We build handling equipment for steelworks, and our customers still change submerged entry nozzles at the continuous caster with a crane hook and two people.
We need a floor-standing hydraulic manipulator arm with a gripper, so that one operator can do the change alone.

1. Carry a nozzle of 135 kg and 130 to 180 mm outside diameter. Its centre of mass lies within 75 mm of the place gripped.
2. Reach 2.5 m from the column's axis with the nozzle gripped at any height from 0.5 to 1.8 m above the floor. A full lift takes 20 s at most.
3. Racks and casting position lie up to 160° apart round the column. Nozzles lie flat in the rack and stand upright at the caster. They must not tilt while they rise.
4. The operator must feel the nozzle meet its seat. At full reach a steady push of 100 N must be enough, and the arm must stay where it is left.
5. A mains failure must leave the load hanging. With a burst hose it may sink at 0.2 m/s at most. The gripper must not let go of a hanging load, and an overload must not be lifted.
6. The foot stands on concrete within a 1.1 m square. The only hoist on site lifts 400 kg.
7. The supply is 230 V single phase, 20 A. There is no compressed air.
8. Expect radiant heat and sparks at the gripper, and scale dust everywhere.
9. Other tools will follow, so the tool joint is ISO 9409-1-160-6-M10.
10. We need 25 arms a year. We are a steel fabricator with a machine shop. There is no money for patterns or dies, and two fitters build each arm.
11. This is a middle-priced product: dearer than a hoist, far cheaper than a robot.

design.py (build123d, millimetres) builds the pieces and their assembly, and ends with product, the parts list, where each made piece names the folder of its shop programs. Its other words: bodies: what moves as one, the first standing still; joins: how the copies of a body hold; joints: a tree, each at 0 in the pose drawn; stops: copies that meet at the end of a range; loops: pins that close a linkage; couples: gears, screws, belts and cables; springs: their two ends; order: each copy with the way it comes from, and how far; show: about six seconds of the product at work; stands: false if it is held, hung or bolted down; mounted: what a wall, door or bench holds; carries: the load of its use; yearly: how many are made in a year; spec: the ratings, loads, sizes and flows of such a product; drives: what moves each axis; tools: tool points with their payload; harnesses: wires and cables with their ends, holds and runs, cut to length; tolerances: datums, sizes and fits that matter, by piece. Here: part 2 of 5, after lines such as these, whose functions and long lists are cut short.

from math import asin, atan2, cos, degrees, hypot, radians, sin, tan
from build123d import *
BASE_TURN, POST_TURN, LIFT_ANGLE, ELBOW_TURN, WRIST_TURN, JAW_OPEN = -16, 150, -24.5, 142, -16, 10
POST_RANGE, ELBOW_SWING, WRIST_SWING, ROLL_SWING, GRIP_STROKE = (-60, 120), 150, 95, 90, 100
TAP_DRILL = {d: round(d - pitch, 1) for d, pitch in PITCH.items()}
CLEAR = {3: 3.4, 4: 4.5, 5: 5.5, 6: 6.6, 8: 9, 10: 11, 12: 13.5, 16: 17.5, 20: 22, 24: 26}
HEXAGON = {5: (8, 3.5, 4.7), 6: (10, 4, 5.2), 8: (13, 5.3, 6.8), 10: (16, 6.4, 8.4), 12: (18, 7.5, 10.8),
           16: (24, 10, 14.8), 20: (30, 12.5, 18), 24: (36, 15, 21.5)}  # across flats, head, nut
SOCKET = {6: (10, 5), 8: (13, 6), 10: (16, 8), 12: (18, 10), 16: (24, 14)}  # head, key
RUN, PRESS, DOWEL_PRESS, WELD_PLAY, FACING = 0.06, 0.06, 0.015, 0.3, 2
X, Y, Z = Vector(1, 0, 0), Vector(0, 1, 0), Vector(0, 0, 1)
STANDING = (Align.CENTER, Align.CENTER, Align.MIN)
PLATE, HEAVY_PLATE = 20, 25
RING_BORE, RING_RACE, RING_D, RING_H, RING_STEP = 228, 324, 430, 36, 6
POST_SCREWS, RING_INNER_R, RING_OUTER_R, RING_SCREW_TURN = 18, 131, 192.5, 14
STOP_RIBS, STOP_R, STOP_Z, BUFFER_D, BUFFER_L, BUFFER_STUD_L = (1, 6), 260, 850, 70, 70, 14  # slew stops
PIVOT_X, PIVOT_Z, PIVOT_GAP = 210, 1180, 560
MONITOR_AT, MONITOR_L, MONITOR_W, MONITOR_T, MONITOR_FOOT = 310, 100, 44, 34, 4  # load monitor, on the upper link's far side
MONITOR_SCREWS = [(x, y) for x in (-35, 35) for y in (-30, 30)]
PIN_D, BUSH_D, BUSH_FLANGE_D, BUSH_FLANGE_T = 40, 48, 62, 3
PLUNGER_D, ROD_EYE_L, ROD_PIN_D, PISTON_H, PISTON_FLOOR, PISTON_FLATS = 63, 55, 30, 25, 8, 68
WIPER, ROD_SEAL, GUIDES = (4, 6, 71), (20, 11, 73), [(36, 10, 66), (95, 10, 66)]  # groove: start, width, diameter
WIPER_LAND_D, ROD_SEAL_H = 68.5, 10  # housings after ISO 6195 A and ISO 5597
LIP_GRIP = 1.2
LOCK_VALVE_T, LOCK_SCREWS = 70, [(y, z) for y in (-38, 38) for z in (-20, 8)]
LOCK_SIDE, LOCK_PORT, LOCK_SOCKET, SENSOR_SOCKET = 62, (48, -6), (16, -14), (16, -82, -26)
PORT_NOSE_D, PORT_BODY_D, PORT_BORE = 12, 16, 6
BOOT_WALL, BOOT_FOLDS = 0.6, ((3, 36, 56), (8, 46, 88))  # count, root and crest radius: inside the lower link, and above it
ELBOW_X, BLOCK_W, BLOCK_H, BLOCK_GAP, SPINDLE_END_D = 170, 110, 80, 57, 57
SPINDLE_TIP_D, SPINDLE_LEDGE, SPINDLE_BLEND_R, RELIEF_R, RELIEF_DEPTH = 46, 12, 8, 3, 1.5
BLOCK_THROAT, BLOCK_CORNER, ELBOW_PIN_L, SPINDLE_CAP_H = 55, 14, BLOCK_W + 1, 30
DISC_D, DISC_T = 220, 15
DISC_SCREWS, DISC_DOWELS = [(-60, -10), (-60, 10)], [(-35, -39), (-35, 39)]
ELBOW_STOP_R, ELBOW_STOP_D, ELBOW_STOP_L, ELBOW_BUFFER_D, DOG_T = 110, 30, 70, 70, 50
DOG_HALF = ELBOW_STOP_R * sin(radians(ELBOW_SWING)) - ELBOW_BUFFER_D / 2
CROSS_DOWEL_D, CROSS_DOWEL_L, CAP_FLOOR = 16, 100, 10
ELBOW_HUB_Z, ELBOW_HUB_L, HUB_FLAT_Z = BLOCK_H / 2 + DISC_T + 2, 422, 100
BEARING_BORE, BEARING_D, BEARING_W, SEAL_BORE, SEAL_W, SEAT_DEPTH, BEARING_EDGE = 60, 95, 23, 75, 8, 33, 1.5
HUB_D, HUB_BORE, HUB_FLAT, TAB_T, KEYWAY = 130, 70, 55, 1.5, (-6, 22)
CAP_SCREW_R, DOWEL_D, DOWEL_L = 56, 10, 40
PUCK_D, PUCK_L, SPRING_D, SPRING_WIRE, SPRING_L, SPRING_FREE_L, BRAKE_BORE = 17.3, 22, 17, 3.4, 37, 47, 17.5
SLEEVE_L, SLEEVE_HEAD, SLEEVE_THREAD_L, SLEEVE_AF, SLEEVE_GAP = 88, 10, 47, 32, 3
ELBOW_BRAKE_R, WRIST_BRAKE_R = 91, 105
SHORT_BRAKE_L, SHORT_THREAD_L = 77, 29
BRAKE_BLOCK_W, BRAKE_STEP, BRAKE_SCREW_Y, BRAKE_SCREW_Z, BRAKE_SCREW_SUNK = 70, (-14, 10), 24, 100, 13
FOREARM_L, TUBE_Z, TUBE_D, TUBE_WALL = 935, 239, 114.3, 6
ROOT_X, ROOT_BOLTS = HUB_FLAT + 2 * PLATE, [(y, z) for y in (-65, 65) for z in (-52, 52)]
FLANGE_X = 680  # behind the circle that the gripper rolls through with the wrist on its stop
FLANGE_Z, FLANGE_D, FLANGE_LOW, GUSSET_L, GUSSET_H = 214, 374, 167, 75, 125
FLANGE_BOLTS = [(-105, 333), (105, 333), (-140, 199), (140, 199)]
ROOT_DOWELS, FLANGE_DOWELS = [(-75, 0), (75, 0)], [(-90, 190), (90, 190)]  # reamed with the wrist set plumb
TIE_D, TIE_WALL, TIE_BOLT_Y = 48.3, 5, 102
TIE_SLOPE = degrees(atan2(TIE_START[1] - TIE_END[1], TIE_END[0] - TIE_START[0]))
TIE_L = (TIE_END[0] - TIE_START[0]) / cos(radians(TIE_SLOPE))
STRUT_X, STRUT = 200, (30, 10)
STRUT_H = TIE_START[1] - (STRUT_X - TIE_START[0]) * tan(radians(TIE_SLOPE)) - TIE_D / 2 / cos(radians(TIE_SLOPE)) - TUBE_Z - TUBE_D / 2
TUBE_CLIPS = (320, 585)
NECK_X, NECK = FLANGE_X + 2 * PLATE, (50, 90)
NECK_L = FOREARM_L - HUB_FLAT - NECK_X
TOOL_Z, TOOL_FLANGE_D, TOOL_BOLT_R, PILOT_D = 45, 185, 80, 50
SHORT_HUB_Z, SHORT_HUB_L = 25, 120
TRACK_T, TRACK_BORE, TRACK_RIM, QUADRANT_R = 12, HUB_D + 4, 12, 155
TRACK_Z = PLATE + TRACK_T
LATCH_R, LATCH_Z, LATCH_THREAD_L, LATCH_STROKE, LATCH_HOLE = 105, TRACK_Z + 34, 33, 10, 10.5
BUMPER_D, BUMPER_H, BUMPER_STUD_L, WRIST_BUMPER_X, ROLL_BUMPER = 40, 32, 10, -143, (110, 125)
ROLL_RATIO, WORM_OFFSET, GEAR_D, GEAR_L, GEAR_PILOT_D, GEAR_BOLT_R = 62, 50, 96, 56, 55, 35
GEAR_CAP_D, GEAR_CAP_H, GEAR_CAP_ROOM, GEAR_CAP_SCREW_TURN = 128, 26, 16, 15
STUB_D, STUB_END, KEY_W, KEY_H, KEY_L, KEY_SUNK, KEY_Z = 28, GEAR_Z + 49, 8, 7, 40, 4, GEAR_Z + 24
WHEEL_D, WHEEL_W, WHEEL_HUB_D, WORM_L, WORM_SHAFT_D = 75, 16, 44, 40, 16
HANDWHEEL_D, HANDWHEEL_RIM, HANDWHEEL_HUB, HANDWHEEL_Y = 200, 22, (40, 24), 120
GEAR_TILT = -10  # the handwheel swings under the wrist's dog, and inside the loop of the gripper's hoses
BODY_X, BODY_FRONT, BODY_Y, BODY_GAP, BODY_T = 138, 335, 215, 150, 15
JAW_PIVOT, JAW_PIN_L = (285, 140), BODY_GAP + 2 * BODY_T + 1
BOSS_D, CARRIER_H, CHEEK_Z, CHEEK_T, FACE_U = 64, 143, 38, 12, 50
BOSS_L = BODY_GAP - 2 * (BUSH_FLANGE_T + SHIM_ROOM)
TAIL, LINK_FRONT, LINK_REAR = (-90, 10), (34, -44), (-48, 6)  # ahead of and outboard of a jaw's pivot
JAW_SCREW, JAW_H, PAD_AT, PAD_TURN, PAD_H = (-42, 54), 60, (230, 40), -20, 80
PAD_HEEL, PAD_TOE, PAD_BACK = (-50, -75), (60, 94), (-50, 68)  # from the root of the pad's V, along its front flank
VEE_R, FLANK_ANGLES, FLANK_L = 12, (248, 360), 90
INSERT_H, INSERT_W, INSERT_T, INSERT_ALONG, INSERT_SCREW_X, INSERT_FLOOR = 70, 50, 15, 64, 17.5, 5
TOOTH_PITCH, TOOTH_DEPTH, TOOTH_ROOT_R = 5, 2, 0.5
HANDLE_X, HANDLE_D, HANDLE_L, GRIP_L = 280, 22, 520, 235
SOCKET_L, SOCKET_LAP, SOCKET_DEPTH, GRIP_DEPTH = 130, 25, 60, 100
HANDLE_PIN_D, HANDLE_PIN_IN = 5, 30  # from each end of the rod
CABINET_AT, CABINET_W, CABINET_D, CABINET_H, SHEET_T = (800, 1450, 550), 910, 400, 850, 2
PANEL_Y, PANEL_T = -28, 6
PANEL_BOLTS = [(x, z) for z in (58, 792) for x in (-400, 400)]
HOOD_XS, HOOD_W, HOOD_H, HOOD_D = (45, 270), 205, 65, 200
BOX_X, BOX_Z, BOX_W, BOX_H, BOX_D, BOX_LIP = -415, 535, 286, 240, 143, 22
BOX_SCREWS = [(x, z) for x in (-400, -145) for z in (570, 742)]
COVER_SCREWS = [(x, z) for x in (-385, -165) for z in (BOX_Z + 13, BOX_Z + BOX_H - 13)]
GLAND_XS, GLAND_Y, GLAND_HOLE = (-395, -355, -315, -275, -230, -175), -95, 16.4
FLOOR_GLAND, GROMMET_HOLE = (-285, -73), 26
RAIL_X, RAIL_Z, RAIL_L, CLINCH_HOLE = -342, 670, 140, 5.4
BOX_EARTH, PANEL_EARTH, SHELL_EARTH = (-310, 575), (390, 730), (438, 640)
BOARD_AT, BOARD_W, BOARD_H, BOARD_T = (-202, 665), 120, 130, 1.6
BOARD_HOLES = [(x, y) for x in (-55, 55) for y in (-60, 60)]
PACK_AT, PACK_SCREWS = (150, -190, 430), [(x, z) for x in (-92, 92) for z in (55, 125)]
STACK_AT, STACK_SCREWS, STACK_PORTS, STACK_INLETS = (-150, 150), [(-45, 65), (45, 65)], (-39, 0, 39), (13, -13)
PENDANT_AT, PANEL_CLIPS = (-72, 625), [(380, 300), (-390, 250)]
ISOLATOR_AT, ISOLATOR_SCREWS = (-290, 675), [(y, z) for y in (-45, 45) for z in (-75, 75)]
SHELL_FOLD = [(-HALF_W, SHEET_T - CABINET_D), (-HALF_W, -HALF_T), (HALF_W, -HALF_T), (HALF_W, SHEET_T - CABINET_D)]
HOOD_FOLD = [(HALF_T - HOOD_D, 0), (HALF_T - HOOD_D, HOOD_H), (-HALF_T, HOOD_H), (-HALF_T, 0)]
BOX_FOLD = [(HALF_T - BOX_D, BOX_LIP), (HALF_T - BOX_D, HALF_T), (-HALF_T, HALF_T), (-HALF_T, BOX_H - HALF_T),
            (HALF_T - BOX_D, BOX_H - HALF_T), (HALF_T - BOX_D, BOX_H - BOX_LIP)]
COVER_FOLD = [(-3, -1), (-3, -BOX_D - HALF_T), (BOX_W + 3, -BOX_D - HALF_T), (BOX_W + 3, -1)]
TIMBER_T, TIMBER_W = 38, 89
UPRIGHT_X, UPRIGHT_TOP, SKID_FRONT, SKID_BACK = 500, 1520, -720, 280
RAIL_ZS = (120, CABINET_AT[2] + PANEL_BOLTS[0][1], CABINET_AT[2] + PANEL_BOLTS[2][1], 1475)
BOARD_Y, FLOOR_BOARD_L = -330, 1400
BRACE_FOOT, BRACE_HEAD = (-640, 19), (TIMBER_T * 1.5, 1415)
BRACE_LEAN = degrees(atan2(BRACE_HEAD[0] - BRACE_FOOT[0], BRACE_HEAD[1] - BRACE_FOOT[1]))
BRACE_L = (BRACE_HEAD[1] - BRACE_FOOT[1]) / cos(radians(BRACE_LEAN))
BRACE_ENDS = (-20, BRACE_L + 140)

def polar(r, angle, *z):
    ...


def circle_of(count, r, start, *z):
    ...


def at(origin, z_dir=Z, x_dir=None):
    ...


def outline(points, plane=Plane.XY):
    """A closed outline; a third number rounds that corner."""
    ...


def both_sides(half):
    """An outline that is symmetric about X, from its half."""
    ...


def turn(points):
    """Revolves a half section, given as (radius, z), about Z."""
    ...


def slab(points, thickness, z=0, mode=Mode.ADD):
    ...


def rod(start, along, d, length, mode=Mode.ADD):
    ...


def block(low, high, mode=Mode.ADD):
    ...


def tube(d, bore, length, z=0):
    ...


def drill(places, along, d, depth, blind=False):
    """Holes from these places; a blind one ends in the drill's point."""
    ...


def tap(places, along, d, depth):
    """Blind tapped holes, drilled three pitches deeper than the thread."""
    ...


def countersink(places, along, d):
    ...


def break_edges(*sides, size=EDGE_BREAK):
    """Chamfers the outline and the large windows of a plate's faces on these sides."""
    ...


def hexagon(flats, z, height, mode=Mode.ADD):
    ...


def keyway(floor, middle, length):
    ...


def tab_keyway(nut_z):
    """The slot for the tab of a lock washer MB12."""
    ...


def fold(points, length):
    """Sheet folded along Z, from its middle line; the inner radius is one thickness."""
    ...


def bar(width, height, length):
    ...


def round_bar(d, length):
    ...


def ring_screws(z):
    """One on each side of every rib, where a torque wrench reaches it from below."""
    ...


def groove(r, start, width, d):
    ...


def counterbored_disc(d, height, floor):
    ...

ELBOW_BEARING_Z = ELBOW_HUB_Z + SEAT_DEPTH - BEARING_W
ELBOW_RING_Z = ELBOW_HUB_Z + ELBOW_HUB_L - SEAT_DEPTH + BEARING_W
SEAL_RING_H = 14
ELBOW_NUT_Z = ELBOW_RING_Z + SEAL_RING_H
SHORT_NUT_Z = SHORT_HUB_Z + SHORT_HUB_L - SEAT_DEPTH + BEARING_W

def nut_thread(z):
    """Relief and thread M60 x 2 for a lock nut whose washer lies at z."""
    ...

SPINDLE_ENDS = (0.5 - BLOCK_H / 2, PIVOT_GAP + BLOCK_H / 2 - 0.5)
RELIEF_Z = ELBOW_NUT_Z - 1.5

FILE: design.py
def elbow_spindle_section():
    tip, end, seat, land = SPINDLE_TIP_D / 2 - 0.5, (SPINDLE_END_D - RUN) / 2, BEARING_BORE / 2, SEAL_BORE / 2
    low, high, collar = *SPINDLE_ENDS, BLOCK_H / 2 + SPINDLE_BLEND_R + 1
    foot, head = SPINDLE_LEDGE - BLOCK_H / 2, PIVOT_GAP + BLOCK_H / 2 - SPINDLE_LEDGE
    waist = (ELBOW_BEARING_Z + BEARING_W + 3, ELBOW_RING_Z - BEARING_W - 3)
    return [(0, low), (tip - 1, low), (tip, low + 1), (tip, foot), (end - 1, foot), (end, foot + 1), (end, collar, SPINDLE_BLEND_R), (land, collar),
            (land, ELBOW_BEARING_Z - 1.5), (land - 0.6, ELBOW_BEARING_Z), (seat, ELBOW_BEARING_Z, BEARING_EDGE),
            (seat, waist[0]), (seat - 0.5, waist[0] + 2), (seat - 0.5, waist[1] - 2), (seat, waist[1]), (seat, ELBOW_NUT_Z + 14.5), (end, ELBOW_NUT_Z + 20),
            (end, head - 1), (end - 1, head), (tip, head), (tip, high - 1), (tip - 1, high), (0, high)]


def make_elbow_spindle():
    """Bar quenched and tempered to 900 MPa. Each block bends it with up to 2.3 kN m, 126 MPa; dowel holes and keyway lie on the neutral axis.

    A cross dowel clocks each block and carries its lift; the end screws draw the blocks against the ledges."""
    with BuildPart() as piece:
        turn(elbow_spindle_section())
        with Locations((0, 0, RELIEF_Z)):
            Torus(BEARING_BORE / 2 - RELIEF_DEPTH + RELIEF_R, RELIEF_R, mode=Mode.SUBTRACT)
        for z, inward in zip(SPINDLE_ENDS, (Z, -Z)):
            tap([(0, 0, z)], inward, 16, 20)
        drill([(-SEAL_BORE / 2, 0, z) for z in (0, PIVOT_GAP)], X, CROSS_DOWEL_D, SEAL_BORE)
        tab_keyway(ELBOW_NUT_Z)
    return piece.part


def make_spindle_cap():
    with BuildPart() as piece:
        counterbored_disc(75, SPINDLE_CAP_H, CAP_FLOOR)
    return piece.part


def make_seal_ring():
    inner, outer = BEARING_BORE / 2 + 0.05, SEAL_BORE / 2
    with BuildPart() as piece:
        turn([(inner, 0), (outer - 0.6, 0), (outer, 1.5), (outer, SEAL_RING_H - 1.5), (outer - 0.6, SEAL_RING_H), (inner, SEAL_RING_H)])
    return piece.part


def make_brake_disc():
    screws = [(x, y, DISC_T) for x, y in DISC_SCREWS]
    with BuildPart() as piece:
        tube(DISC_D, SEAL_BORE + 1, DISC_T)
        slab(both_sides([(70, 70), (ELBOW_STOP_R + 35, 25, 25)]), DISC_T)
        drill([(ELBOW_STOP_R, 0, 0)], Z, ELBOW_STOP_D + WELD_PLAY, DISC_T)
        drill([(x, y, 0) for x, y in DISC_DOWELS], Z, DOWEL_D, DISC_T)
        drill(screws, -Z, CLEAR[8], DISC_T)
        countersink(screws, -Z, 18)
    return piece.part


def hub(length, waist=()):
    """Each end takes a bearing cup against a shoulder."""
    seat, outer = (BEARING_D - PRESS) / 2, HUB_D / 2
    bore = [(seat + 1, 0), (seat, 1), (seat, SEAT_DEPTH), (42, SEAT_DEPTH), (42, SEAT_DEPTH + 3), (HUB_BORE / 2, SEAT_DEPTH + 3)]
    turn([(outer - 1, 0), (outer, 1), *waist, (outer, length - 1), (outer - 1, length), *[(r, length - z) for r, z in bore], *bore[::-1]])


def make_elbow_hub():
    outer = HUB_D / 2
    with BuildPart() as piece:
        hub(ELBOW_HUB_L, [(outer, 260), (52, 260), (52, 325), (outer, 325)])
        block((HUB_FLAT, -outer, HUB_FLAT_Z), (outer, outer, ELBOW_HUB_L), Mode.SUBTRACT)
    return piece.part


def make_elbow_stop():
    return round_bar(ELBOW_STOP_D, ELBOW_STOP_L)


def make_elbow_dog():
    """Stands round the brake sleeve, and meets the buffer at both ends of the swing."""
    with BuildPart() as piece:
        slab(both_sides([(-DISC_D / 2 - 8, DOG_HALF, 8), (-HUB_FLAT, DOG_HALF)]), DOG_T)
        drill([(0, 0, 0)], Z, HUB_D, DOG_T)
        drill([(-ELBOW_BRAKE_R, 0, 0)], Z, TAP_DRILL[27], DOG_T)
    return piece.part


def make_brake_flange():
    with BuildPart() as piece:
        tube(DISC_D + 10, HUB_D + WELD_PLAY, PLATE)
        drill([(-ELBOW_BRAKE_R, 0, 0)], Z, 27, PLATE)
    return piece.part


def root_plate(hole):
    with BuildPart() as piece:
        with BuildSketch():
            RectangleRounded(180, 150, 20)
        extrude(amount=PLATE)
        drill([(*p, 0) for p in ROOT_BOLTS], Z, hole, PLATE)
        drill([(*p, 0) for p in ROOT_DOWELS], Z, DOWEL_D, PLATE)
    return piece.part


def make_hub_pad():
    return root_plate(16)


def make_forearm_root():
    return root_plate(CLEAR[16])


def make_tie_plate():
    with BuildPart() as piece:
        slab([(-148, -125, 90), (148, -125, 90), (148, 33, 20), (-148, 33, 20)], PLATE)
        drill([(side * TIE_BOLT_Y, 0, 0) for side in (-1, 1)], Z, 20, PLATE)
    return piece.part


def make_tie_bar():
    with BuildPart() as piece:
        with BuildSketch():
            SlotCenterToCenter(2 * TIE_BOLT_Y, 64)
        extrude(amount=HEAVY_PLATE)
        drill([(side * TIE_BOLT_Y, 0, 0) for side in (-1, 1)], Z, CLEAR[20], HEAVY_PLATE)
    return piece.part


def make_forearm_tube():
    with BuildPart() as piece:
        tube(TUBE_D, TUBE_D - 2 * TUBE_WALL, FLANGE_X - ROOT_X)
        drill([(-TUBE_D / 2, 0, x - ROOT_X) for x in TUBE_CLIPS], X, 6, TUBE_WALL + 1)
    return piece.part


def make_forearm_tie():
    upright = Vector(sin(radians(TIE_SLOPE)), 0, cos(radians(TIE_SLOPE)))
    with BuildPart() as piece:
        tube(TIE_D, TIE_D - 2 * TIE_WALL, TIE_L + 40, -20)
        split(bisect_by=Plane((0, 0, 0), z_dir=upright))
        split(bisect_by=Plane((0, 0, TIE_L), z_dir=-upright))
        drill([(-TIE_D / 2, 0, 50)], X, 4, TIE_WALL + 1)  # vent for welding
    return piece.part


def make_forearm_strut():
    with BuildPart() as piece:
        Box(*STRUT, STRUT_H + 10, align=STANDING)
        split(bisect_by=Plane((0, 0, STRUT_H), z_dir=(-sin(radians(TIE_SLOPE)), 0, -cos(radians(TIE_SLOPE)))))
    return piece.part


def make_forearm_flange():
    with BuildPart() as piece:
        with BuildSketch():
            with Locations((0, FLANGE_Z)):
                Circle(FLANGE_D / 2)
            split(bisect_by=Plane((0, FLANGE_LOW, 0), z_dir=Y))
        extrude(amount=PLATE)
        break_edges(-Z)
        drill([(*p, 0) for p in FLANGE_BOLTS], Z, CLEAR[20], PLATE)
        drill([(*p, 0) for p in FLANGE_DOWELS], Z, DOWEL_D, PLATE)
    return piece.part


def make_flange_gusset():
    with BuildPart() as piece:
        slab([(10, 0), (GUSSET_L, 0), (GUSSET_L, 12), (12, GUSSET_H), (0, GUSSET_H), (0, 10)], CHEEK_T)
    return piece.part


def make_wrist_neck():
    return bar(*NECK, NECK_L)


# ---------------------------------------------------------------- wrist and roll


def cap_screws(z):
    return circle_of(4, CAP_SCREW_R, 45, z)


def gear_cap_screws(z):
    return [p for side in (-1, 1) for p in circle_of(2, CAP_SCREW_R, 90 + side * GEAR_CAP_SCREW_TURN, z)]


def gear_screws(z):
    return circle_of(4, GEAR_BOLT_R, 45 + GEAR_TILT, z)


def tool_screws(z):
    return circle_of(6, TOOL_BOLT_R, 30, z)


def brake_screws(x, z):
    return [(x, side * BRAKE_SCREW_Y, z) for side in (-1, 1)]


def make_short_hub():
    """Wrist and roll share it; the holes in the flat take the wrist's brake block, the larger ones in the end the roll's gear cap."""
    outer = HUB_D / 2
    with BuildPart() as piece:
        hub(SHORT_HUB_L)
        block((HUB_FLAT, -outer, 0), (outer, outer, SHORT_HUB_L), Mode.SUBTRACT)
        block((-outer, -outer, 0), (-HUB_FLAT, outer, SHORT_HUB_L), Mode.SUBTRACT)
        tap(brake_screws(HUB_FLAT, BRAKE_SCREW_Z - SHORT_HUB_Z), -X, 8, 16)
        tap(cap_screws(SHORT_HUB_L), -Z, 6, 12)
        tap(gear_cap_screws(SHORT_HUB_L), -Z, 8, 16)
    return piece.part


def flanged_spindle(end):
    pilot, rim, land, seat = (PILOT_D - RUN) / 2, TOOL_FLANGE_D / 2, SEAL_BORE / 2, BEARING_BORE / 2
    shoulder = SHORT_HUB_Z + SEAT_DEPTH - BEARING_W
    turn([(0, -6), (pilot - 1, -6), (pilot, -5), (pilot, 0), (rim - 1, 0), (rim, 1), (rim, PLATE - 1), (rim - 1, PLATE), (land + 3, PLATE),
          (land, PLATE + 3), (land, shoulder - 1.5), (land - 0.6, shoulder), (seat, shoulder, BEARING_EDGE), *nut_thread(SHORT_NUT_Z), *end])
    tool_holes(PLATE)
    tab_keyway(SHORT_NUT_Z)


def make_short_spindle():
    with BuildPart() as piece:
        flanged_spindle([(0, SHORT_NUT_Z + 16)])
    return piece.part


def make_roll_spindle():
    """Its keyed stub reaches into the worm wheel."""
    stub = (STUB_D - RUN) / 2
    with BuildPart() as piece:
        flanged_spindle([(stub, SHORT_NUT_Z + 16, 3), (stub, STUB_END - 1), (stub - 1, STUB_END), (0, STUB_END)])
        keyway(STUB_D / 2 - KEY_SUNK, KEY_Z, KEY_L)
    return piece.part


def tool_holes(thickness):
    drill(tool_screws(0), Z, CLEAR[10], thickness)
    drill([(TOOL_BOLT_R, 0, 0)], Z, DOWEL_D, thickness)


def make_wrist_disc():
    with BuildPart() as piece:
        tube(2 * (WRIST_BRAKE_R + TRACK_RIM), TRACK_BORE, TRACK_T)
        tool_holes(TRACK_T)
    return piece.part


def make_roll_quadrant():
    """At each end of the roll an edge meets a bumper, and the latch drops into a hole."""
    edge = BUMPER_H - HUB_FLAT
    with BuildPart() as piece:
        with BuildSketch() as sketch:
            Circle(QUADRANT_R)
            for side in (X, Y):
                split(bisect_by=Plane(side * edge, z_dir=side))
            Circle(TOOL_FLANGE_D / 2)
            fillet(sketch.vertices(), 8)
            Circle(TRACK_BORE / 2, mode=Mode.SUBTRACT)
        extrude(amount=TRACK_T)
        tool_holes(TRACK_T)
        drill([polar(LATCH_R, angle, 0) for angle in (0, ROLL_SWING)], Z, LATCH_HOLE, TRACK_T)
    return piece.part


def make_latch_lug():
    with BuildPart() as piece:
        slab(both_sides([(HUB_FLAT, 34), (LATCH_R + 25, 25, 20)]), PLATE)
        drill([(LATCH_R, 0, 0)], Z, 20, PLATE)
    return piece.part


def make_wrist_dog():
    """Hangs under the wrist's neck, with a bumper on each side."""
    half, top = BUMPER_D / 2 + 2, FLANGE_LOW - TOOL_Z - HUB_FLAT - PLATE / 2
    with BuildPart() as piece:
        slab([(-half, -half, 15), (half, -half, 15), (half, top), (-half, top)], HEAVY_PLATE)
        drill([(0, 0, 0)], Z, 10, HEAVY_PLATE)
    return piece.part


def make_hub_cap():
    spigot = BEARING_D / 2 - 0.1
    with BuildPart() as piece:
        turn([(44, -3), (spigot - 0.5, -3), (spigot, -2.5), (spigot, 0), (63, 0), (63, 10), (61, 12), (0, 12), (0, 8), (44, 8)])
        block((0.5 - HUB_FLAT, -HUB_D / 2, -3), (HUB_FLAT - 0.5, HUB_D / 2, 12), Mode.INTERSECT)
        drill(cap_screws(0), Z, CLEAR[6], 12)
    return piece.part


def make_gear_cap():
    """Closes the roll hub and centres the gearbox, which is screwed to it from inside."""
    spigot, rim, bore = BEARING_D / 2 - 0.1, GEAR_CAP_D / 2, GEAR_PILOT_D / 2
    with BuildPart() as piece:
        turn([(44, -3), (spigot - 0.5, -3), (spigot, -2.5), (spigot, 0), (rim, 0), (rim, GEAR_CAP_H - 1), (rim - 1, GEAR_CAP_H),
              (bore + 0.5, GEAR_CAP_H), (bore, GEAR_CAP_H - 0.5), (bore, GEAR_CAP_ROOM), (44, GEAR_CAP_ROOM)])
        block((-rim, -rim, -3), (2 - HUB_FLAT, rim, GEAR_CAP_H), Mode.SUBTRACT)
        drill(gear_cap_screws(0) + gear_screws(0), Z, CLEAR[8], GEAR_CAP_H)
    return piece.part


def make_brake_block():
    """Holds the wrist brake over its disc; the tool screws' heads pass under the step."""
    back, half = HUB_FLAT - WRIST_BRAKE_R, BRAKE_BLOCK_W / 2
    screws = brake_screws(back + BRAKE_BLOCK_W, BRAKE_SCREW_Z - TRACK_Z - SLEEVE_GAP)
    with BuildPart() as piece:
        block((back, -half, 0), (back + BRAKE_BLOCK_W, half, SHORT_BRAKE_L))
        block((back, -half, 0), (BRAKE_STEP[0], half, BRAKE_STEP[1]), Mode.SUBTRACT)
        drill([(0, 0, 0)], Z, BRAKE_BORE, SHORT_BRAKE_L)
        drill([(0, 0, SHORT_BRAKE_L)], -Z, 20, SHORT_THREAD_L)
        drill(screws, -X, CLEAR[8], BRAKE_BLOCK_W)
        drill(screws, -X, 15, BRAKE_SCREW_SUNK)
    return piece.part


def tool_face(thickness):
    """Takes the spindle's pilot, and the screws and dowel of ISO 9409-1-160-6-M10."""
    drill([(0, 0, thickness)], -Z, PILOT_D, 8)
    drill(tool_screws(0), Z, 10, thickness)
    drill([(TOOL_BOLT_R, 0, thickness)], -Z, DOWEL_D + 0.2, 12, blind=True)


def roll_bumpers(z):
    return [(ROLL_BUMPER[0], side * ROLL_BUMPER[1], z) for side in (-1, 1)]


def make_tool_plate():
    """Its wings carry the roll's bumpers, and their rear edges meet the wrist's."""
    root, tip = [tuple(Vector(x, HEAVY_PLATE / 2 + BUMPER_H).rotate(Axis.Z, -WRIST_SWING))[:2] for x in (-HUB_FLAT, WRIST_BUMPER_X - 24)]
    front = ROLL_BUMPER[0] + BUMPER_D / 2
    with BuildPart() as piece:
        Cylinder(TOOL_FLANGE_D / 2, PLATE, align=STANDING)
        slab(both_sides([root, (*tip, 4), (front, ROLL_BUMPER[1] + 22, 15), (front, 85, 8), (TOOL_BOLT_R + 10, 85, 8)]), PLATE)
        break_edges(Z, -Z)
        tool_face(PLATE)
        drill(roll_bumpers(0), Z, 10, PLATE)
    return piece.part


# ---------------------------------------------------------------- gripper


def make_gripper_back():
    with BuildPart() as piece:
        with BuildSketch():
            RectangleRounded(TOOL_FLANGE_D + 5, 340, 6)
        extrude(amount=PLATE)
        break_edges(Z, -Z)
        tool_face(PLATE)
    return piece.part


def gripper_plate():
    slab(both_sides([(BODY_X + PLATE, 160), (215, BODY_Y, 30), (BODY_FRONT, BODY_Y, 30)]), BODY_T)
    drill([(JAW_PIVOT[0], side * JAW_PIVOT[1], 0) for side in (-1, 1)], Z, PIN_D, BODY_T)


def make_gripper_top():
    with BuildPart() as piece:
        gripper_plate()
        break_edges(Z, -Z)
    return piece.part


def make_gripper_bottom():
    """The cylinder's port block travels in the window."""
    with BuildPart() as piece:
        gripper_plate()
        slab([(170, -60, 8), (230, -60, 8), (230, 80, 8), (170, 80, 8)], BODY_T, mode=Mode.SUBTRACT)
        break_edges(Z, -Z)
    return piece.part


def make_carrier_boss():
    inner, outer, half = BUSH_D / 2, BOSS_D / 2, BOSS_L / 2
    with BuildPart() as piece:
        turn([(inner + 0.5, -half), (outer, -half), (outer, half), (inner + 0.5, half), (inner, half - 0.5), (inner, 0.5 - half)])
        drill([(0, outer, 0)], -Y, 8, outer)  # for a grease nipple
    return piece.part


def make_carrier_cheek():
    with BuildPart() as piece:
        slab([(FACE_U, -105), (FACE_U, 62), (-20, 52, 30), (-114, 30, 18), (-114, -10, 18), (-20, -50, 30), (30, -105, 10)], CHEEK_T)
        drill([(0, 0, 0)], Z, BOSS_D + WELD_PLAY, CHEEK_T)
        drill([(*TAIL, 0)], Z, 20, CHEEK_T)
        drill([(*LINK_FRONT, 0), (*LINK_REAR, 0)], Z, 12, CHEEK_T)
    return piece.part


def jaw_plate(inner_edge, hole, thickness):
    with BuildPart() as piece:
        slab(both_sides([(70, CARRIER_H / 2, 4), *inner_edge]), thickness)
        drill([(JAW_SCREW[0], side * JAW_SCREW[1], 0) for side in (-1, 1)], Z, hole, thickness)
    return piece.part


def make_carrier_face():
    """The equaliser links pass its notched corners."""
    return jaw_plate([(-62, CARRIER_H / 2, 4), (-62, CHEEK_Z + CHEEK_T - 3, 3), (-115, CHEEK_Z + CHEEK_T - 3, 4)], 16, PLATE)


def make_jaw_foot():
    return jaw_plate([(-102, CARRIER_H / 2, 4)], CLEAR[16], BODY_T)


PAD = Pos(*PAD_AT) * Rot(0, 0, PAD_TURN)


def make_jaw():
    foot = FACE_U + PLATE + BODY_T
    heel, back = [tuple((PAD * Pos(*p)).position)[:2] for p in (PAD_HEEL, PAD_BACK)]
    with BuildPart() as piece:
        slab([(foot, -92), heel, back, (180, 112, 10), (foot, 0)], JAW_H)
    return piece.part


def on_flank(angle, along):
    return Vector(polar(along, angle))


INSERT_SEATS = [at(on_flank(angle, INSERT_ALONG), polar(1, angle + inward, 0), Z) for angle, inward in zip(FLANK_ANGLES, (90, -90))]


def pad_outline(stock=0):
    tips = [on_flank(angle, FLANK_L) for angle in FLANK_ANGLES]
    rear, front = [p + (p - Vector(behind)).normalized() * stock for p, behind in zip(tips, (PAD_HEEL, PAD_TOE))]
    root = on_flank(sum(FLANK_ANGLES) / 2, stock)
    return [PAD_HEEL, (rear.X, rear.Y), (root.X, root.Y, VEE_R), (front.X, front.Y), (*PAD_TOE, 5), (-28, 91, 5), PAD_BACK]


def make_jaw_pad():
    """The two Vs nest a nozzle of 120 to 200 mm; shut on it, every flank leans 25 degrees or more, so that it slides home."""
    with BuildPart() as piece:
        slab(pad_outline(), PAD_H, -PAD_H / 2)
        for seat in map(Plane, INSERT_SEATS):
            tap([seat.origin + Z * side * INSERT_SCREW_X for side in (-1, 1)], -seat.z_dir, 8, 18)
    return piece.part


def tooth_gaps():
    return [(k + 0.5) * TOOTH_PITCH - INSERT_H / 2 for k in range(INSERT_H // TOOTH_PITCH)]


def make_jaw_insert():
    """Hardened, with level teeth that are masked from paint."""
    screws = [(side * INSERT_SCREW_X, 0, INSERT_T) for side in (-1, 1)]
    with BuildPart() as piece:
        Box(INSERT_H, INSERT_W, INSERT_T, align=STANDING)
        with BuildSketch(Plane.XZ) as gaps:
            with Locations([(x, INSERT_T) for x in tooth_gaps()]):
                RegularPolygon(TOOTH_DEPTH, 4)
            fillet(gaps.vertices().group_by(Axis.Y)[0], TOOTH_ROOT_R)
        extrude(amount=INSERT_W, both=True, mode=Mode.SUBTRACT)
        drill(screws, -Z, CLEAR[8], INSERT_T)
        drill(screws, -Z, 15, INSERT_T - INSERT_FLOOR)
    return piece.part


def on_carrier(side, point):
    """A point of the left (1) or right (-1) carrier in the gripper's frame."""
    turned = Vector(point).rotate(Axis.Z, JAW_OPEN)
    return Vector(JAW_PIVOT[0] + turned.X, side * (JAW_PIVOT[1] + turned.Y))


EQUALISER = on_carrier(1, LINK_FRONT) - on_carrier(-1, LINK_REAR)
GRIP_SHUT_L = 2 * on_carrier(1, TAIL).Y
JAW_SHUT = degrees(atan2(TAIL[1], -TAIL[0]) - asin(((GRIP_SHUT_L + GRIP_STROKE) / 2 - JAW_PIVOT[1]) / hypot(*TAIL)))


def make_equaliser_link():
    """Crosses between the carriers so that both jaws travel alike; cranked to clear a boss."""
    length = EQUALISER.length
    with BuildPart() as piece:
        slab([(-12, -12, 10), (8, -12, 10), (38, 6, 30), (length + 12, -13, 11), (length + 12, 11, 11), (34, 28, 40), (-12, 10, 10)], CHEEK_T)
        drill([(0, 0, 0), (length, 0, 0)], Z, 12, CHEEK_T)
    return piece.part


def make_handle_socket():
    with BuildPart() as piece:
        turn([(0, 0), (20, 0), (20, SOCKET_L - 2), (18, SOCKET_L), (0, SOCKET_L)])
        drill([(0, 0, SOCKET_L)], -Z, HANDLE_D + 0.25, SOCKET_DEPTH, blind=True)
        Box(40, BODY_T + WELD_PLAY, SOCKET_LAP, align=STANDING, mode=Mode.SUBTRACT)
        drill([(-20, 0, SOCKET_L - SOCKET_DEPTH + HANDLE_PIN_IN)], X, HANDLE_PIN_D, 40)
    return piece.part


def make_handle_rod():
    with BuildPart() as piece:
        Cylinder(HANDLE_D / 2, HANDLE_L, align=STANDING)
        drill([(-HANDLE_D / 2, 0, z) for z in (HANDLE_PIN_IN, HANDLE_L - HANDLE_PIN_IN)], X, HANDLE_PIN_D, HANDLE_D)
    return piece.part


def make_handle_grip():
    with BuildPart() as piece:
        turn([(0, 0), (20, 0), (22, 2), (22, GRIP_L - 22), (6, GRIP_L), (0, GRIP_L)])
        drill([(0, 0, 0)], Z, HANDLE_D + 0.25, GRIP_DEPTH, blind=True)
        drill([(-22, 0, GRIP_DEPTH - HANDLE_PIN_IN)], X, HANDLE_PIN_D, 44)
    return piece.part


# ---------------------------------------------------------------- cabinet


def make_cabinet_shell():
    with BuildPart() as piece:
        fold(SHELL_FOLD, CABINET_H - 2 * SHEET_T)
        drill([(x, 0, z - SHEET_T) for x, z in PANEL_BOLTS], -Y, 12, SHEET_T)
        drill([(SHELL_EARTH[0], 0, SHELL_EARTH[1] - SHEET_T)], -Y, CLEAR[5], SHEET_T)
        wall = Vector(CABINET_W / 2, ISOLATOR_AT[0], ISOLATOR_AT[1] - SHEET_T)
        drill([wall], -X, 24, SHEET_T)
        drill([wall + Vector(0, y, z) for y, z in ISOLATOR_SCREWS], -X, CLEAR[6], SHEET_T)
    return piece.part


def cabinet_end():
    half, front = CABINET_W / 2, SHEET_T - CABINET_D
    slab([(-half, front), (half, front), (half, 0, 2 * SHEET_T), (-half, 0, 2 * SHEET_T)], SHEET_T)


def hose_exits(z):
    return [(STACK_AT[0] + x, PANEL_Y - 45, z) for x in STACK_PORTS]


def make_cabinet_floor():
    with BuildPart() as piece:
        cabinet_end()
        break_edges(-Z)
        drill(hose_exits(0), Z, GROMMET_HOLE, SHEET_T)
        drill([(*FLOOR_GLAND, 0)], Z, GLAND_HOLE, SHEET_T)
    return piece.part


def make_cabinet_roof():
    with BuildPart() as piece:
        cabinet_end()
        with BuildSketch(), Locations([(x, -260) for x in HOOD_XS]), GridLocations(0, 24, 1, 5):
            SlotOverall(130, 10)
        extrude(amount=SHEET_T, mode=Mode.SUBTRACT)
        break_edges(Z, -Z)
    return piece.part


def make_cabinet_frame():
    with BuildPart() as piece:
        with BuildSketch():
            RectangleRounded(CABINET_W, CABINET_H, 1)
            RectangleRounded(CABINET_W - 60, CABINET_H - 70, 12, mode=Mode.SUBTRACT)
        extrude(amount=SHEET_T)
        break_edges(Z, -Z)
    return piece.part


def make_vent_hood():
    with BuildPart() as piece:
        fold(HOOD_FOLD, HOOD_W)
    return piece.part


def panel_screws():
    """Where the control box, the power pack, the valve stack and the pendant hang."""
    return (BOX_SCREWS, [(PACK_AT[0] + x, PACK_AT[2] + z) for x, z in PACK_SCREWS],
            [(STACK_AT[0] + x, STACK_AT[1] + z) for x, z in STACK_SCREWS], [PENDANT_AT])


def make_back_panel():
    with BuildPart() as piece:
        with BuildSketch(), Locations((0, CABINET_H / 2)):
            RectangleRounded(CABINET_W - 66, CABINET_H - 76, 12)
        extrude(amount=PANEL_T)
        break_edges(Z, -Z)
        drill([(*p, 0) for p in PANEL_BOLTS + rail_screws()], Z, 12, PANEL_T)
        drill([(*p, 0) for group in (*panel_screws(), PANEL_CLIPS) for p in group], Z, 6, PANEL_T)
        drill([(*BOX_EARTH, 0), (*PANEL_EARTH, 0)], Z, 5, PANEL_T)
    return piece.part


def in_box(x, y, z):
    """A point of the cabinet in the frame of the control box, which is folded along the cabinet's width."""
    return (y - PANEL_Y, z - BOX_Z, x - BOX_X)


def rail_screws():
    return [(RAIL_X + side * (RAIL_L / 2 - 6), RAIL_Z) for side in (-1, 1)]


def standoffs():
    return [(BOARD_AT[0] + x, BOARD_AT[1] + y) for x, y in BOARD_HOLES]


def make_control_box():
    with BuildPart() as piece:
        fold(BOX_FOLD, BOX_W)
        for places, d in ((BOX_SCREWS, 7), (rail_screws(), CLINCH_HOLE), (standoffs(), 4.2), ([BOX_EARTH], CLEAR[5])):
            drill([in_box(x, PANEL_Y, z) for x, z in places], -X, d, SHEET_T)
        drill([in_box(x, PANEL_Y - BOX_D, z) for x, z in COVER_SCREWS], X, CLINCH_HOLE, SHEET_T)
        drill([in_box(x, GLAND_Y, BOX_Z) for x in GLAND_XS], Y, GLAND_HOLE, SHEET_T)
    return piece.part


def make_control_box_cover():
    with BuildPart() as piece:
        fold(COVER_FOLD, BOX_H)
        drill([(x - BOX_X, -BOX_D, z - BOX_Z) for x, z in COVER_SCREWS], -Y, 5.5, SHEET_T)
    return piece.part


def make_relay_board():
    with BuildPart() as piece:
        Box(BOARD_W, BOARD_H, BOARD_T, align=STANDING)
        drill([(*p, 0) for p in BOARD_HOLES], Z, 3.2, BOARD_T)
    return piece.part


# ---------------------------------------------------------------- timber stand; lengths run along Z, thicknesses along Y

LAP_SCREWS = [(-20, -20), (20, 20)]


def timber(start, end):
    block((-TIMBER_W / 2, -TIMBER_T / 2, start), (TIMBER_W / 2, TIMBER_T / 2, end))


def screw_holes(places):
    """Countersunk for wood screws of 5 mm."""
    drill(places, Y, 5.5, TIMBER_T)
    countersink(places, Y, 10)


def cross_timber(length):
    timber(-length / 2, length / 2)
    screw_holes([(x, -TIMBER_T / 2, side * UPRIGHT_X - z) for side in (-1, 1) for z, x in LAP_SCREWS])


def make_stand_rail():
    with BuildPart() as piece:
        cross_timber(2 * UPRIGHT_X + TIMBER_W)
        drill([(0, -TIMBER_T / 2, x) for x, _ in PANEL_BOLTS[:2]], Y, 12, TIMBER_T)
    return piece.part


def make_stand_board():
    with BuildPart() as piece:
        cross_timber(FLOOR_BOARD_L)
    return piece.part


def make_stand_upright():
    with BuildPart() as piece:
        timber(TIMBER_T, UPRIGHT_TOP)
        drill([(x, -TIMBER_T / 2, z + dz) for z in RAIL_ZS for x, dz in LAP_SCREWS], Y, 3.3, TIMBER_T)
        drill([(x, 0, TIMBER_T) for x, _ in LAP_SCREWS], Z, 3.3, 38, blind=True)
        for side in (-1, 1):
            drill([(side * TIMBER_W / 2, 0, BRACE_HEAD[1])], X * -side, 3.3, 34, blind=True)
    return piece.part


def make_stand_skid():
    feet = [(x, -TIMBER_T / 2, -BRACE_HEAD[0]) for x, _ in LAP_SCREWS]
    with BuildPart() as piece:
        timber(-SKID_BACK, -SKID_FRONT)
        screw_holes(feet)
        drill([(x, -TIMBER_T / 2, -BOARD_Y - y) for x, y in LAP_SCREWS], Y, 3.3, TIMBER_T)
        for side in (-1, 1):
            drill([(side * TIMBER_W / 2, 0, -BRACE_FOOT[0])], X * -side, 3.3, 34, blind=True)
    return piece.part

def brace(side):
    up = Vector(-side * sin(radians(BRACE_LEAN)), 0, cos(radians(BRACE_LEAN)))
    with BuildPart() as piece:
        timber(BRACE_ENDS[0] - TIMBER_W, BRACE_ENDS[1])
        split(bisect_by=Plane((0, 0, BRACE_ENDS[0]), z_dir=up))
        screw_holes([(0, -TIMBER_T / 2, z) for z in (0, BRACE_L)])
    return piece.part


def make_left_brace():
    return brace(-1)


def make_right_brace():
    return brace(1)


# ---------------------------------------------------------------- standard parts


def chamfered_hexagon(flats, z, height):
    corner = flats / 2 / cos(radians(30))
    edge = (corner - flats / 2) * 0.8
    hexagon(flats, z, height)
    revolve(outline([(flats / 2 - 0.2, z + height), (corner + 0.2, z + height), (corner + 0.2, z + height - edge)], Plane.XZ), Axis.Z, mode=Mode.SUBTRACT)


def hex_bolt(d, length):
    flats, head, _ = HEXAGON[d]
    with BuildPart() as piece:
        chamfered_hexagon(flats, 0, head)
        rod((0, 0, 0), -Z, d, length)
    return piece.part


def cap_screw(d, length):
    head, key = SOCKET[d]
    with BuildPart() as piece:
        turn([(0, -length), (d / 2, -length), (d / 2, 0), (head / 2, 0), (head / 2, 0.9 * d), (head / 2 - 0.1 * d, d), (0, d)])
        hexagon(key, 0.45 * d, d, Mode.SUBTRACT)
    return piece.part


def set_screw(d, length):
    with BuildPart() as piece:
        turn([(0, -length), (d / 2 - 0.6, -length), (d / 2, 0.6 - length), (d / 2, 0), (0, 0)])
        hexagon(d / 2, -0.4 * d, d, Mode.SUBTRACT)
    return piece.part


def pan_screw(d, length):
    r, head = 0.95 * d, 0.76 * d
    with BuildPart() as piece:
        turn([(0, -length), (d / 2, -length), (d / 2, 0), (r, 0), (r, head, 0.4 * d), (0, head)])
        for x, y in ((0.45 * d, 0.1 * d), (0.1 * d, 0.45 * d)):
            block((-x, -y, head / 2), (x, y, head), Mode.SUBTRACT)
    return piece.part


def sunk_screw(d, length):
    with BuildPart() as piece:
        turn([(0, -length), (d / 2, -length), (d / 2, -0.62 * d), (1.12 * d, 0), (0, 0)])
        hexagon(0.62 * d, -0.4 * d, d, Mode.SUBTRACT)
    return piece.part


def wood_screw(d, length):
    with BuildPart() as piece:
        turn([(0, -length), (0.2, -length), (d / 2, 1.2 * d - length), (d / 2, -d / 2), (d, 0), (0, 0)])
        hexagon(0.7 * d, -0.4 * d, d, Mode.SUBTRACT)
    return piece.part


def nut(d, height=None):
    flats, _, usual = HEXAGON[d]
    with BuildPart() as piece:
        chamfered_hexagon(flats, 0, height or usual)
        drill([(0, 0, 0)], Z, d, height or usual)
    return piece.part


def make_clinch_nut():
    with BuildPart() as piece:
        turn([(2, -0.9), (CLINCH_HOLE / 2, -0.9), (CLINCH_HOLE / 2, 0), (3.95, 0), (3.95, 2), (2, 2)])
    return piece.part


def shoulder_screw(d, length, thread):
    with BuildPart() as piece:
        rod((0, 0, 0), Z, 1.5 * d, 0.7 * d)
        rod((0, 0, 0), -Z, d - RUN, length)
        rod((0, 0, -length), -Z, thread, thread + 6)
        hexagon(d / 2, 0.3 * d, d, Mode.SUBTRACT)
    return piece.part


def dowel(d, length):
    """Ground to m6, for a hole reamed to H7."""
    with BuildPart() as piece:
        Cylinder((d + DOWEL_PRESS) / 2, length, align=STANDING)
        chamfer(piece.edges().filter_by(GeomType.CIRCLE), 1)
    return piece.part


def make_anchor():
    with BuildPart() as piece:
        chamfered_hexagon(24, 4, 12)
        rod((0, 0, 0), Z, 34, 4)
        rod((0, 0, 0), -Z, 16, HEAVY_PLATE)  # the length in the concrete is left off
    return piece.part


def ball_row(r):
    middle = (RING_H + RING_STEP) / 2
    return [(r, middle - 8), (r + 8, middle), (r, middle + 8)]


def make_slewing_inner_ring():
    r = RING_RACE / 2 - 0.05
    with BuildPart() as piece:
        turn([(RING_BORE / 2, 0), (r, 0), *ball_row(r), (r, RING_H), (RING_BORE / 2, RING_H)])
        drill(ring_screws(0), Z, 16, RING_H)
    return piece.part


def make_slewing_outer_ring():
    r, top = RING_RACE / 2 + 0.05, RING_H + RING_STEP
    with BuildPart() as piece:
        turn([(RING_D / 2, RING_STEP), (r, RING_STEP), *ball_row(r), (r, top), (RING_D / 2, top)])
        drill(circle_of(POST_SCREWS, RING_OUTER_R, 0, top), -Z, 16, RING_H)
        for angle in NIPPLE_TURNS:
            drill([polar(RING_D / 2, angle, top - RING_H / 2)], -Vector(polar(1, angle)), 8, 10)
    return piece.part


NIPPLE_TURNS = (90, 110)


def make_grease_nipple():
    with BuildPart() as piece:
        turn([(0, -6), (4, -6), (4, 4), (2.4, 7), (2.4, 9), (3.2, 10), (3.2, 12), (2, 14), (0, 14)])
        hexagon(11, 0, 4)
    return piece.part


def make_bearing_cone():
    """Inner ring with its rollers; the back face is at z = 0."""
    with BuildPart() as piece:
        turn([(BEARING_BORE / 2 + BEARING_EDGE, 0), (39, 0), (39, 3), (44.95, 5.5), (40.95, 21), (35, 21), (35, BEARING_W),
              (BEARING_BORE / 2, BEARING_W), (BEARING_BORE / 2, BEARING_EDGE)])
    return piece.part


def make_bearing_cup():
    with BuildPart() as piece:
        turn([(45, 5.5), (BEARING_D / 2, 5.5), (BEARING_D / 2, BEARING_W - 1), (BEARING_D / 2 - 1, BEARING_W), (41, BEARING_W), (41, 21)])
    return piece.part


def lip_seal(bore, d, width):
    inner, outer = bore / 2, d / 2
    wall = (outer - inner) / 3
    with BuildPart() as piece:
        turn([(inner, 0), (outer, 0), (outer, width), (outer - wall, width), (outer - wall, width / 2),
              (inner + wall, width / 2), (inner + wall, width), (inner, width)])
    return piece.part


def make_wiper():
    """Its lip stands out along the plunger, under the gland's open land."""
    start, width, d = WIPER
    lip, heel = (PLUNGER_D - LIP_GRIP) / 2, PLUNGER_D / 2 + 0.5
    with BuildPart() as piece:
        turn([(lip, 0.5), (heel, 0.5), (WIPER_LAND_D / 2 - 0.25, start), (d / 2, start), (d / 2, start + width), (heel, start + width), (heel, start)])
    return piece.part


def make_bumper():
    r = BUMPER_D / 2
    with BuildPart() as piece:
        turn([(0, -BUMPER_STUD_L), (5, -BUMPER_STUD_L), (5, 0), (r, 0), *groove(r, 3, BUMPER_H - 6, BUMPER_D - 1), (r, BUMPER_H), (0, BUMPER_H)])
    return piece.part


def make_stop_buffer():
    r = BUFFER_D / 2
    with BuildPart() as piece:
        turn([(0, -BUFFER_STUD_L), (6, -BUFFER_STUD_L), (6, 0), (r, 0), (r, BUFFER_L, 8), (0, BUFFER_L)])
    return piece.part


def o_ring(bore, cord):
    with BuildPart() as piece:
        Torus((bore + cord) / 2, cord / 2)
    return piece.part


def make_lock_nut():
    with BuildPart() as piece:
        turn([(BEARING_BORE / 2, 0), (36.5, 0), (40, 3), (40, 11), (BEARING_BORE / 2, 11)])
        with PolarLocations(40, 4):
            Box(6, 7, 30, mode=Mode.SUBTRACT)
    return piece.part


def make_tab_washer():
    with BuildPart() as piece:
        tube(75, BEARING_BORE + 0.3, TAB_T)
        block((BEARING_BORE / 2 - 1.4, -3.5, 0), (33, 3.5, TAB_T))
        with PolarLocations(39, 9):
            Box(6, 6.5, TAB_T, align=STANDING)
    return piece.part


def make_rod_eye():
    with BuildPart() as piece:
        rod((0, -20, 0), Y, 60, 40)
        block((-22, -20, 0), (22, 20, ROD_EYE_L))
        rod((0, 0, ROD_EYE_L), Z, 24, 34)
        drill([(0, -20, 0)], Y, ROD_PIN_D, 40)
    return piece.part


def pleats(folds, root, crest, low, high):
    """The outside and the inside of a run of folds."""
    rise = (high - low) / folds / 2
    inset = BOOT_WALL * hypot(crest - root, rise) / rise
    return [[((crest if k % 2 else root) - less, low + rise * k) for k in range(2 * folds + 1)] for less in (0, inset)]


def make_ram_boot():
    """Sewn bellows from the plunger's foot to the gland's neck. Its folds pack into 28 mm and draw out to 560; the ram asks 47 to 452."""
    low, middle, high, cuff, neck = 12, 42, BOOT_L - 16, PLUNGER_D / 2, 42.5
    small, large = pleats(*BOOT_FOLDS[0], low, middle - 2), pleats(*BOOT_FOLDS[1], middle, high)
    outside = [(cuff + 1.5, 0), *groove(cuff + 1.5, 1, 9, PLUNGER_D + 5), *small[0], *large[0], (neck + 1.5, high + 1.5), (neck + 1.5, BOOT_L)]
    inside = [(cuff, 0), (cuff, low - 1), *small[1], *large[1], (neck - 0.9, high + 1.5), (neck - 0.9, BOOT_L)]
    with BuildPart() as piece:
        turn(outside + inside[::-1])
    return piece.part


def make_boot_clip():
    with BuildPart() as piece:
        tube(89, 87.4, 9)
        rod((47.5, -12, 4.5), Y, 7, 24)
    return piece.part


def make_lift_lock_valve():
    """Flanged on the ram's port: hose and cable at one side, coil and pressure transducer at the other, the accumulator below."""
    x, z = LOCK_PORT
    with BuildPart() as piece:
        block((0, -48, -42), (LOCK_VALVE_T, LOCK_SIDE, 20))
        rod((x, -48, z), -Y, 34, 42)
        rod(Vector(SENSOR_SOCKET) + Y * 12, Y, 24, 22)
        rod(SENSOR_SOCKET, Y, 14, 12)
        rod((LOCK_SOCKET[0], LOCK_SIDE, LOCK_SOCKET[1]), Y, 14, 12)
        drill([(0, *p) for p in LOCK_SCREWS], X, CLEAR[8], LOCK_VALVE_T)
        drill([(x, LOCK_SIDE, z)], -Y, 14, 14)
        drill([(x, LOCK_SIDE, z)], -Y, 8, LOCK_SIDE + 4)
        drill([(x, 0, -42)], Z, 14, 14)
        drill([(x, 0, -42)], Z, PORT_BORE, 44)
        drill([(0, 0, 0)], X, 8, x + 5)
    return piece.part


def make_load_monitor():
    """Potted box on a foot, with a moulded lead."""
    with BuildPart() as piece:
        with BuildSketch():
            RectangleRounded(MONITOR_L, MONITOR_W + 30, 6)
        extrude(amount=MONITOR_FOOT)
        with BuildSketch():
            RectangleRounded(MONITOR_L, MONITOR_W, 6)
        extrude(amount=MONITOR_T)
        rod((MONITOR_L / 2, 0, MONITOR_T - 12), X, 14, 12)
        drill([(*p, 0) for p in MONITOR_SCREWS], Z, CLEAR[6], MONITOR_FOOT)
    return piece.part


def make_accumulator():
    with BuildPart() as piece:
        turn([(0, -11), (7, -11), (7, 0), (12, 0), (12, 8), (25, 8, 4), (25, 128, 4), (0, 128)])
    return piece.part


GRIP_PORT_X, GRIP_PORT_Z, GRIP_VALVE_Z, GRIP_VALVE_H = 169, -73, -106, 54
GRIP_VALVE_SCREWS = [(GRIP_PORT_X - 26.5, 11.5), (GRIP_PORT_X + 27, -11.5)]
GRIP_PORTS = [(GRIP_PORT_X + 53, 0), (GRIP_PORT_X, 0)]
GRIP_BLEED = (GRIP_PORT_X - 10, -18, -38)


def make_grip_barrel():
    """From its pin along X; the port block hangs below."""
    with BuildPart() as piece:
        rod((0, 0, 0.5 - CHEEK_Z), Z, 36, 2 * CHEEK_Z - 1)
        rod((0, 0, 0), X, 30, 26)
        rod((24, 0, 0), X, 60, GRIP_STROKE + 80)
        block((GRIP_PORT_X - 35, -18, GRIP_PORT_Z), (GRIP_PORT_X + 35, 18, 0))
        drill([(36, 0, 0)], X, 50, GRIP_STROKE + 28)
        drill([(36, 0, 0)], X, 25, 200)
        drill([(0, 0, -CHEEK_Z)], Z, 20, 2 * CHEEK_Z)
        drill([(x, y, GRIP_PORT_Z) for x, y in GRIP_VALVE_SCREWS], Z, 8, 16)
        drill([GRIP_BLEED], Y, 10, 10)
    return piece.part


def make_grip_rod():
    with BuildPart() as piece:
        rod((36, 0, 0), X, 50 - RUN, 28)
        rod((36, 0, 0), X, 25 - RUN, GRIP_SHUT_L - 36)
        rod((GRIP_SHUT_L, 0, 0.5 - CHEEK_Z), Z, 36, 2 * CHEEK_Z - 1)
        drill([(GRIP_SHUT_L, 0, -CHEEK_Z)], Z, 20, 2 * CHEEK_Z)
    return piece.part


def make_grip_lock_valve():
    low = GRIP_VALVE_Z - GRIP_VALVE_H
    with BuildPart() as piece:
        block((GRIP_PORT_X - 65, -25, low), (GRIP_PORT_X + 65, 25, GRIP_VALVE_Z))
        block((GRIP_PORT_X - 35, -18, GRIP_VALVE_Z), (GRIP_PORT_X + 35, 18, GRIP_PORT_Z))
        rod((GRIP_PORT_X - 83, 0, low + 28), X, 28, 166)
        drill([(x, y, low) for x, y in GRIP_VALVE_SCREWS], Z, CLEAR[8], GRIP_PORT_Z - low)
        drill([(x, y, low) for x, y in GRIP_PORTS], Z, 14, 14)
    return piece.part


def make_latch_body():
    with BuildPart() as piece:
        hexagon(22, 0, 10)
        rod((0, 0, 0), -Z, 20, LATCH_THREAD_L)
        drill([(0, 0, 10)], -Z, DOWEL_D, LATCH_THREAD_L + 10)
        drill([(0, 0, -20)], Z, 14, LATCH_STROKE + 4)
    return piece.part


def make_latch_pin():
    with BuildPart() as piece:
        r = (DOWEL_D - RUN) / 2
        tip = -LATCH_THREAD_L - LATCH_STROKE
        turn([(0, tip), (r - 1, tip), (r, tip + 1), *groove(r, -20, 4, 13.5), (r, 10), (9, 10), (9, 26), (15.5, 29), (15.5, 37, 4), (0, 37)])
    return piece.part


WORM = Rot(0, 0, GEAR_TILT) * at((WORM_OFFSET, 0, GEAR_L / 2), Y, -Z)
WORM_WAY, WORM_ACROSS = Plane(WORM).z_dir, Plane(WORM).y_dir


def worm_wheel(play, mode=Mode.ADD):
    rod((0, 0, -3), Z, WHEEL_HUB_D - play, GEAR_L - 1 - play, mode)
    rod((0, 0, (GEAR_L - WHEEL_W + play) / 2), Z, WHEEL_D - play, WHEEL_W - play, mode)


def worm(play, mode=Mode.ADD):
    tail = 35 - play
    rod(WORM.position - WORM_WAY * tail, WORM_WAY, WORM_SHAFT_D - play, tail + HANDWHEEL_Y + HANDWHEEL_HUB[1] / 2, mode)
    rod(WORM.position - WORM_WAY * (WORM_L - play) / 2, WORM_WAY, 2 * WORM_OFFSET - WHEEL_D + (-play if play else 1), WORM_L - play, mode)


def make_roll_gear_case():
    with BuildPart() as piece:
        turn([(0, -3), (GEAR_PILOT_D / 2 - 0.1, -3), (GEAR_PILOT_D / 2 - 0.1, 0), (GEAR_D / 2, 0), (GEAR_D / 2, GEAR_L, 4), (0, GEAR_L)])
        rod(WORM.position - WORM_WAY * 45, WORM_WAY, 44, 100)
        rod(WORM.position, WORM_WAY, 32, HANDWHEEL_Y - 25)
        worm_wheel(0, Mode.SUBTRACT)
        worm(0, Mode.SUBTRACT)
        drill(gear_screws(0), Z, 8, 13)
    return piece.part


def make_roll_worm_wheel():
    with BuildPart() as piece:
        worm_wheel(RUN)
        drill([(0, 0, -3)], Z, STUB_D, GEAR_L)
        block((0, -KEY_W / 2, -3), (STUB_D / 2 + KEY_H - KEY_SUNK + 0.3, KEY_W / 2, GEAR_L), Mode.SUBTRACT)
    return piece.part


def make_roll_worm():
    with BuildPart() as piece:
        worm(RUN)
        drill([WORM.position + WORM_WAY * HANDWHEEL_Y - WORM_ACROSS * WORM_SHAFT_D / 2], WORM_ACROSS, HANDLE_PIN_D, WORM_SHAFT_D)
    return piece.part
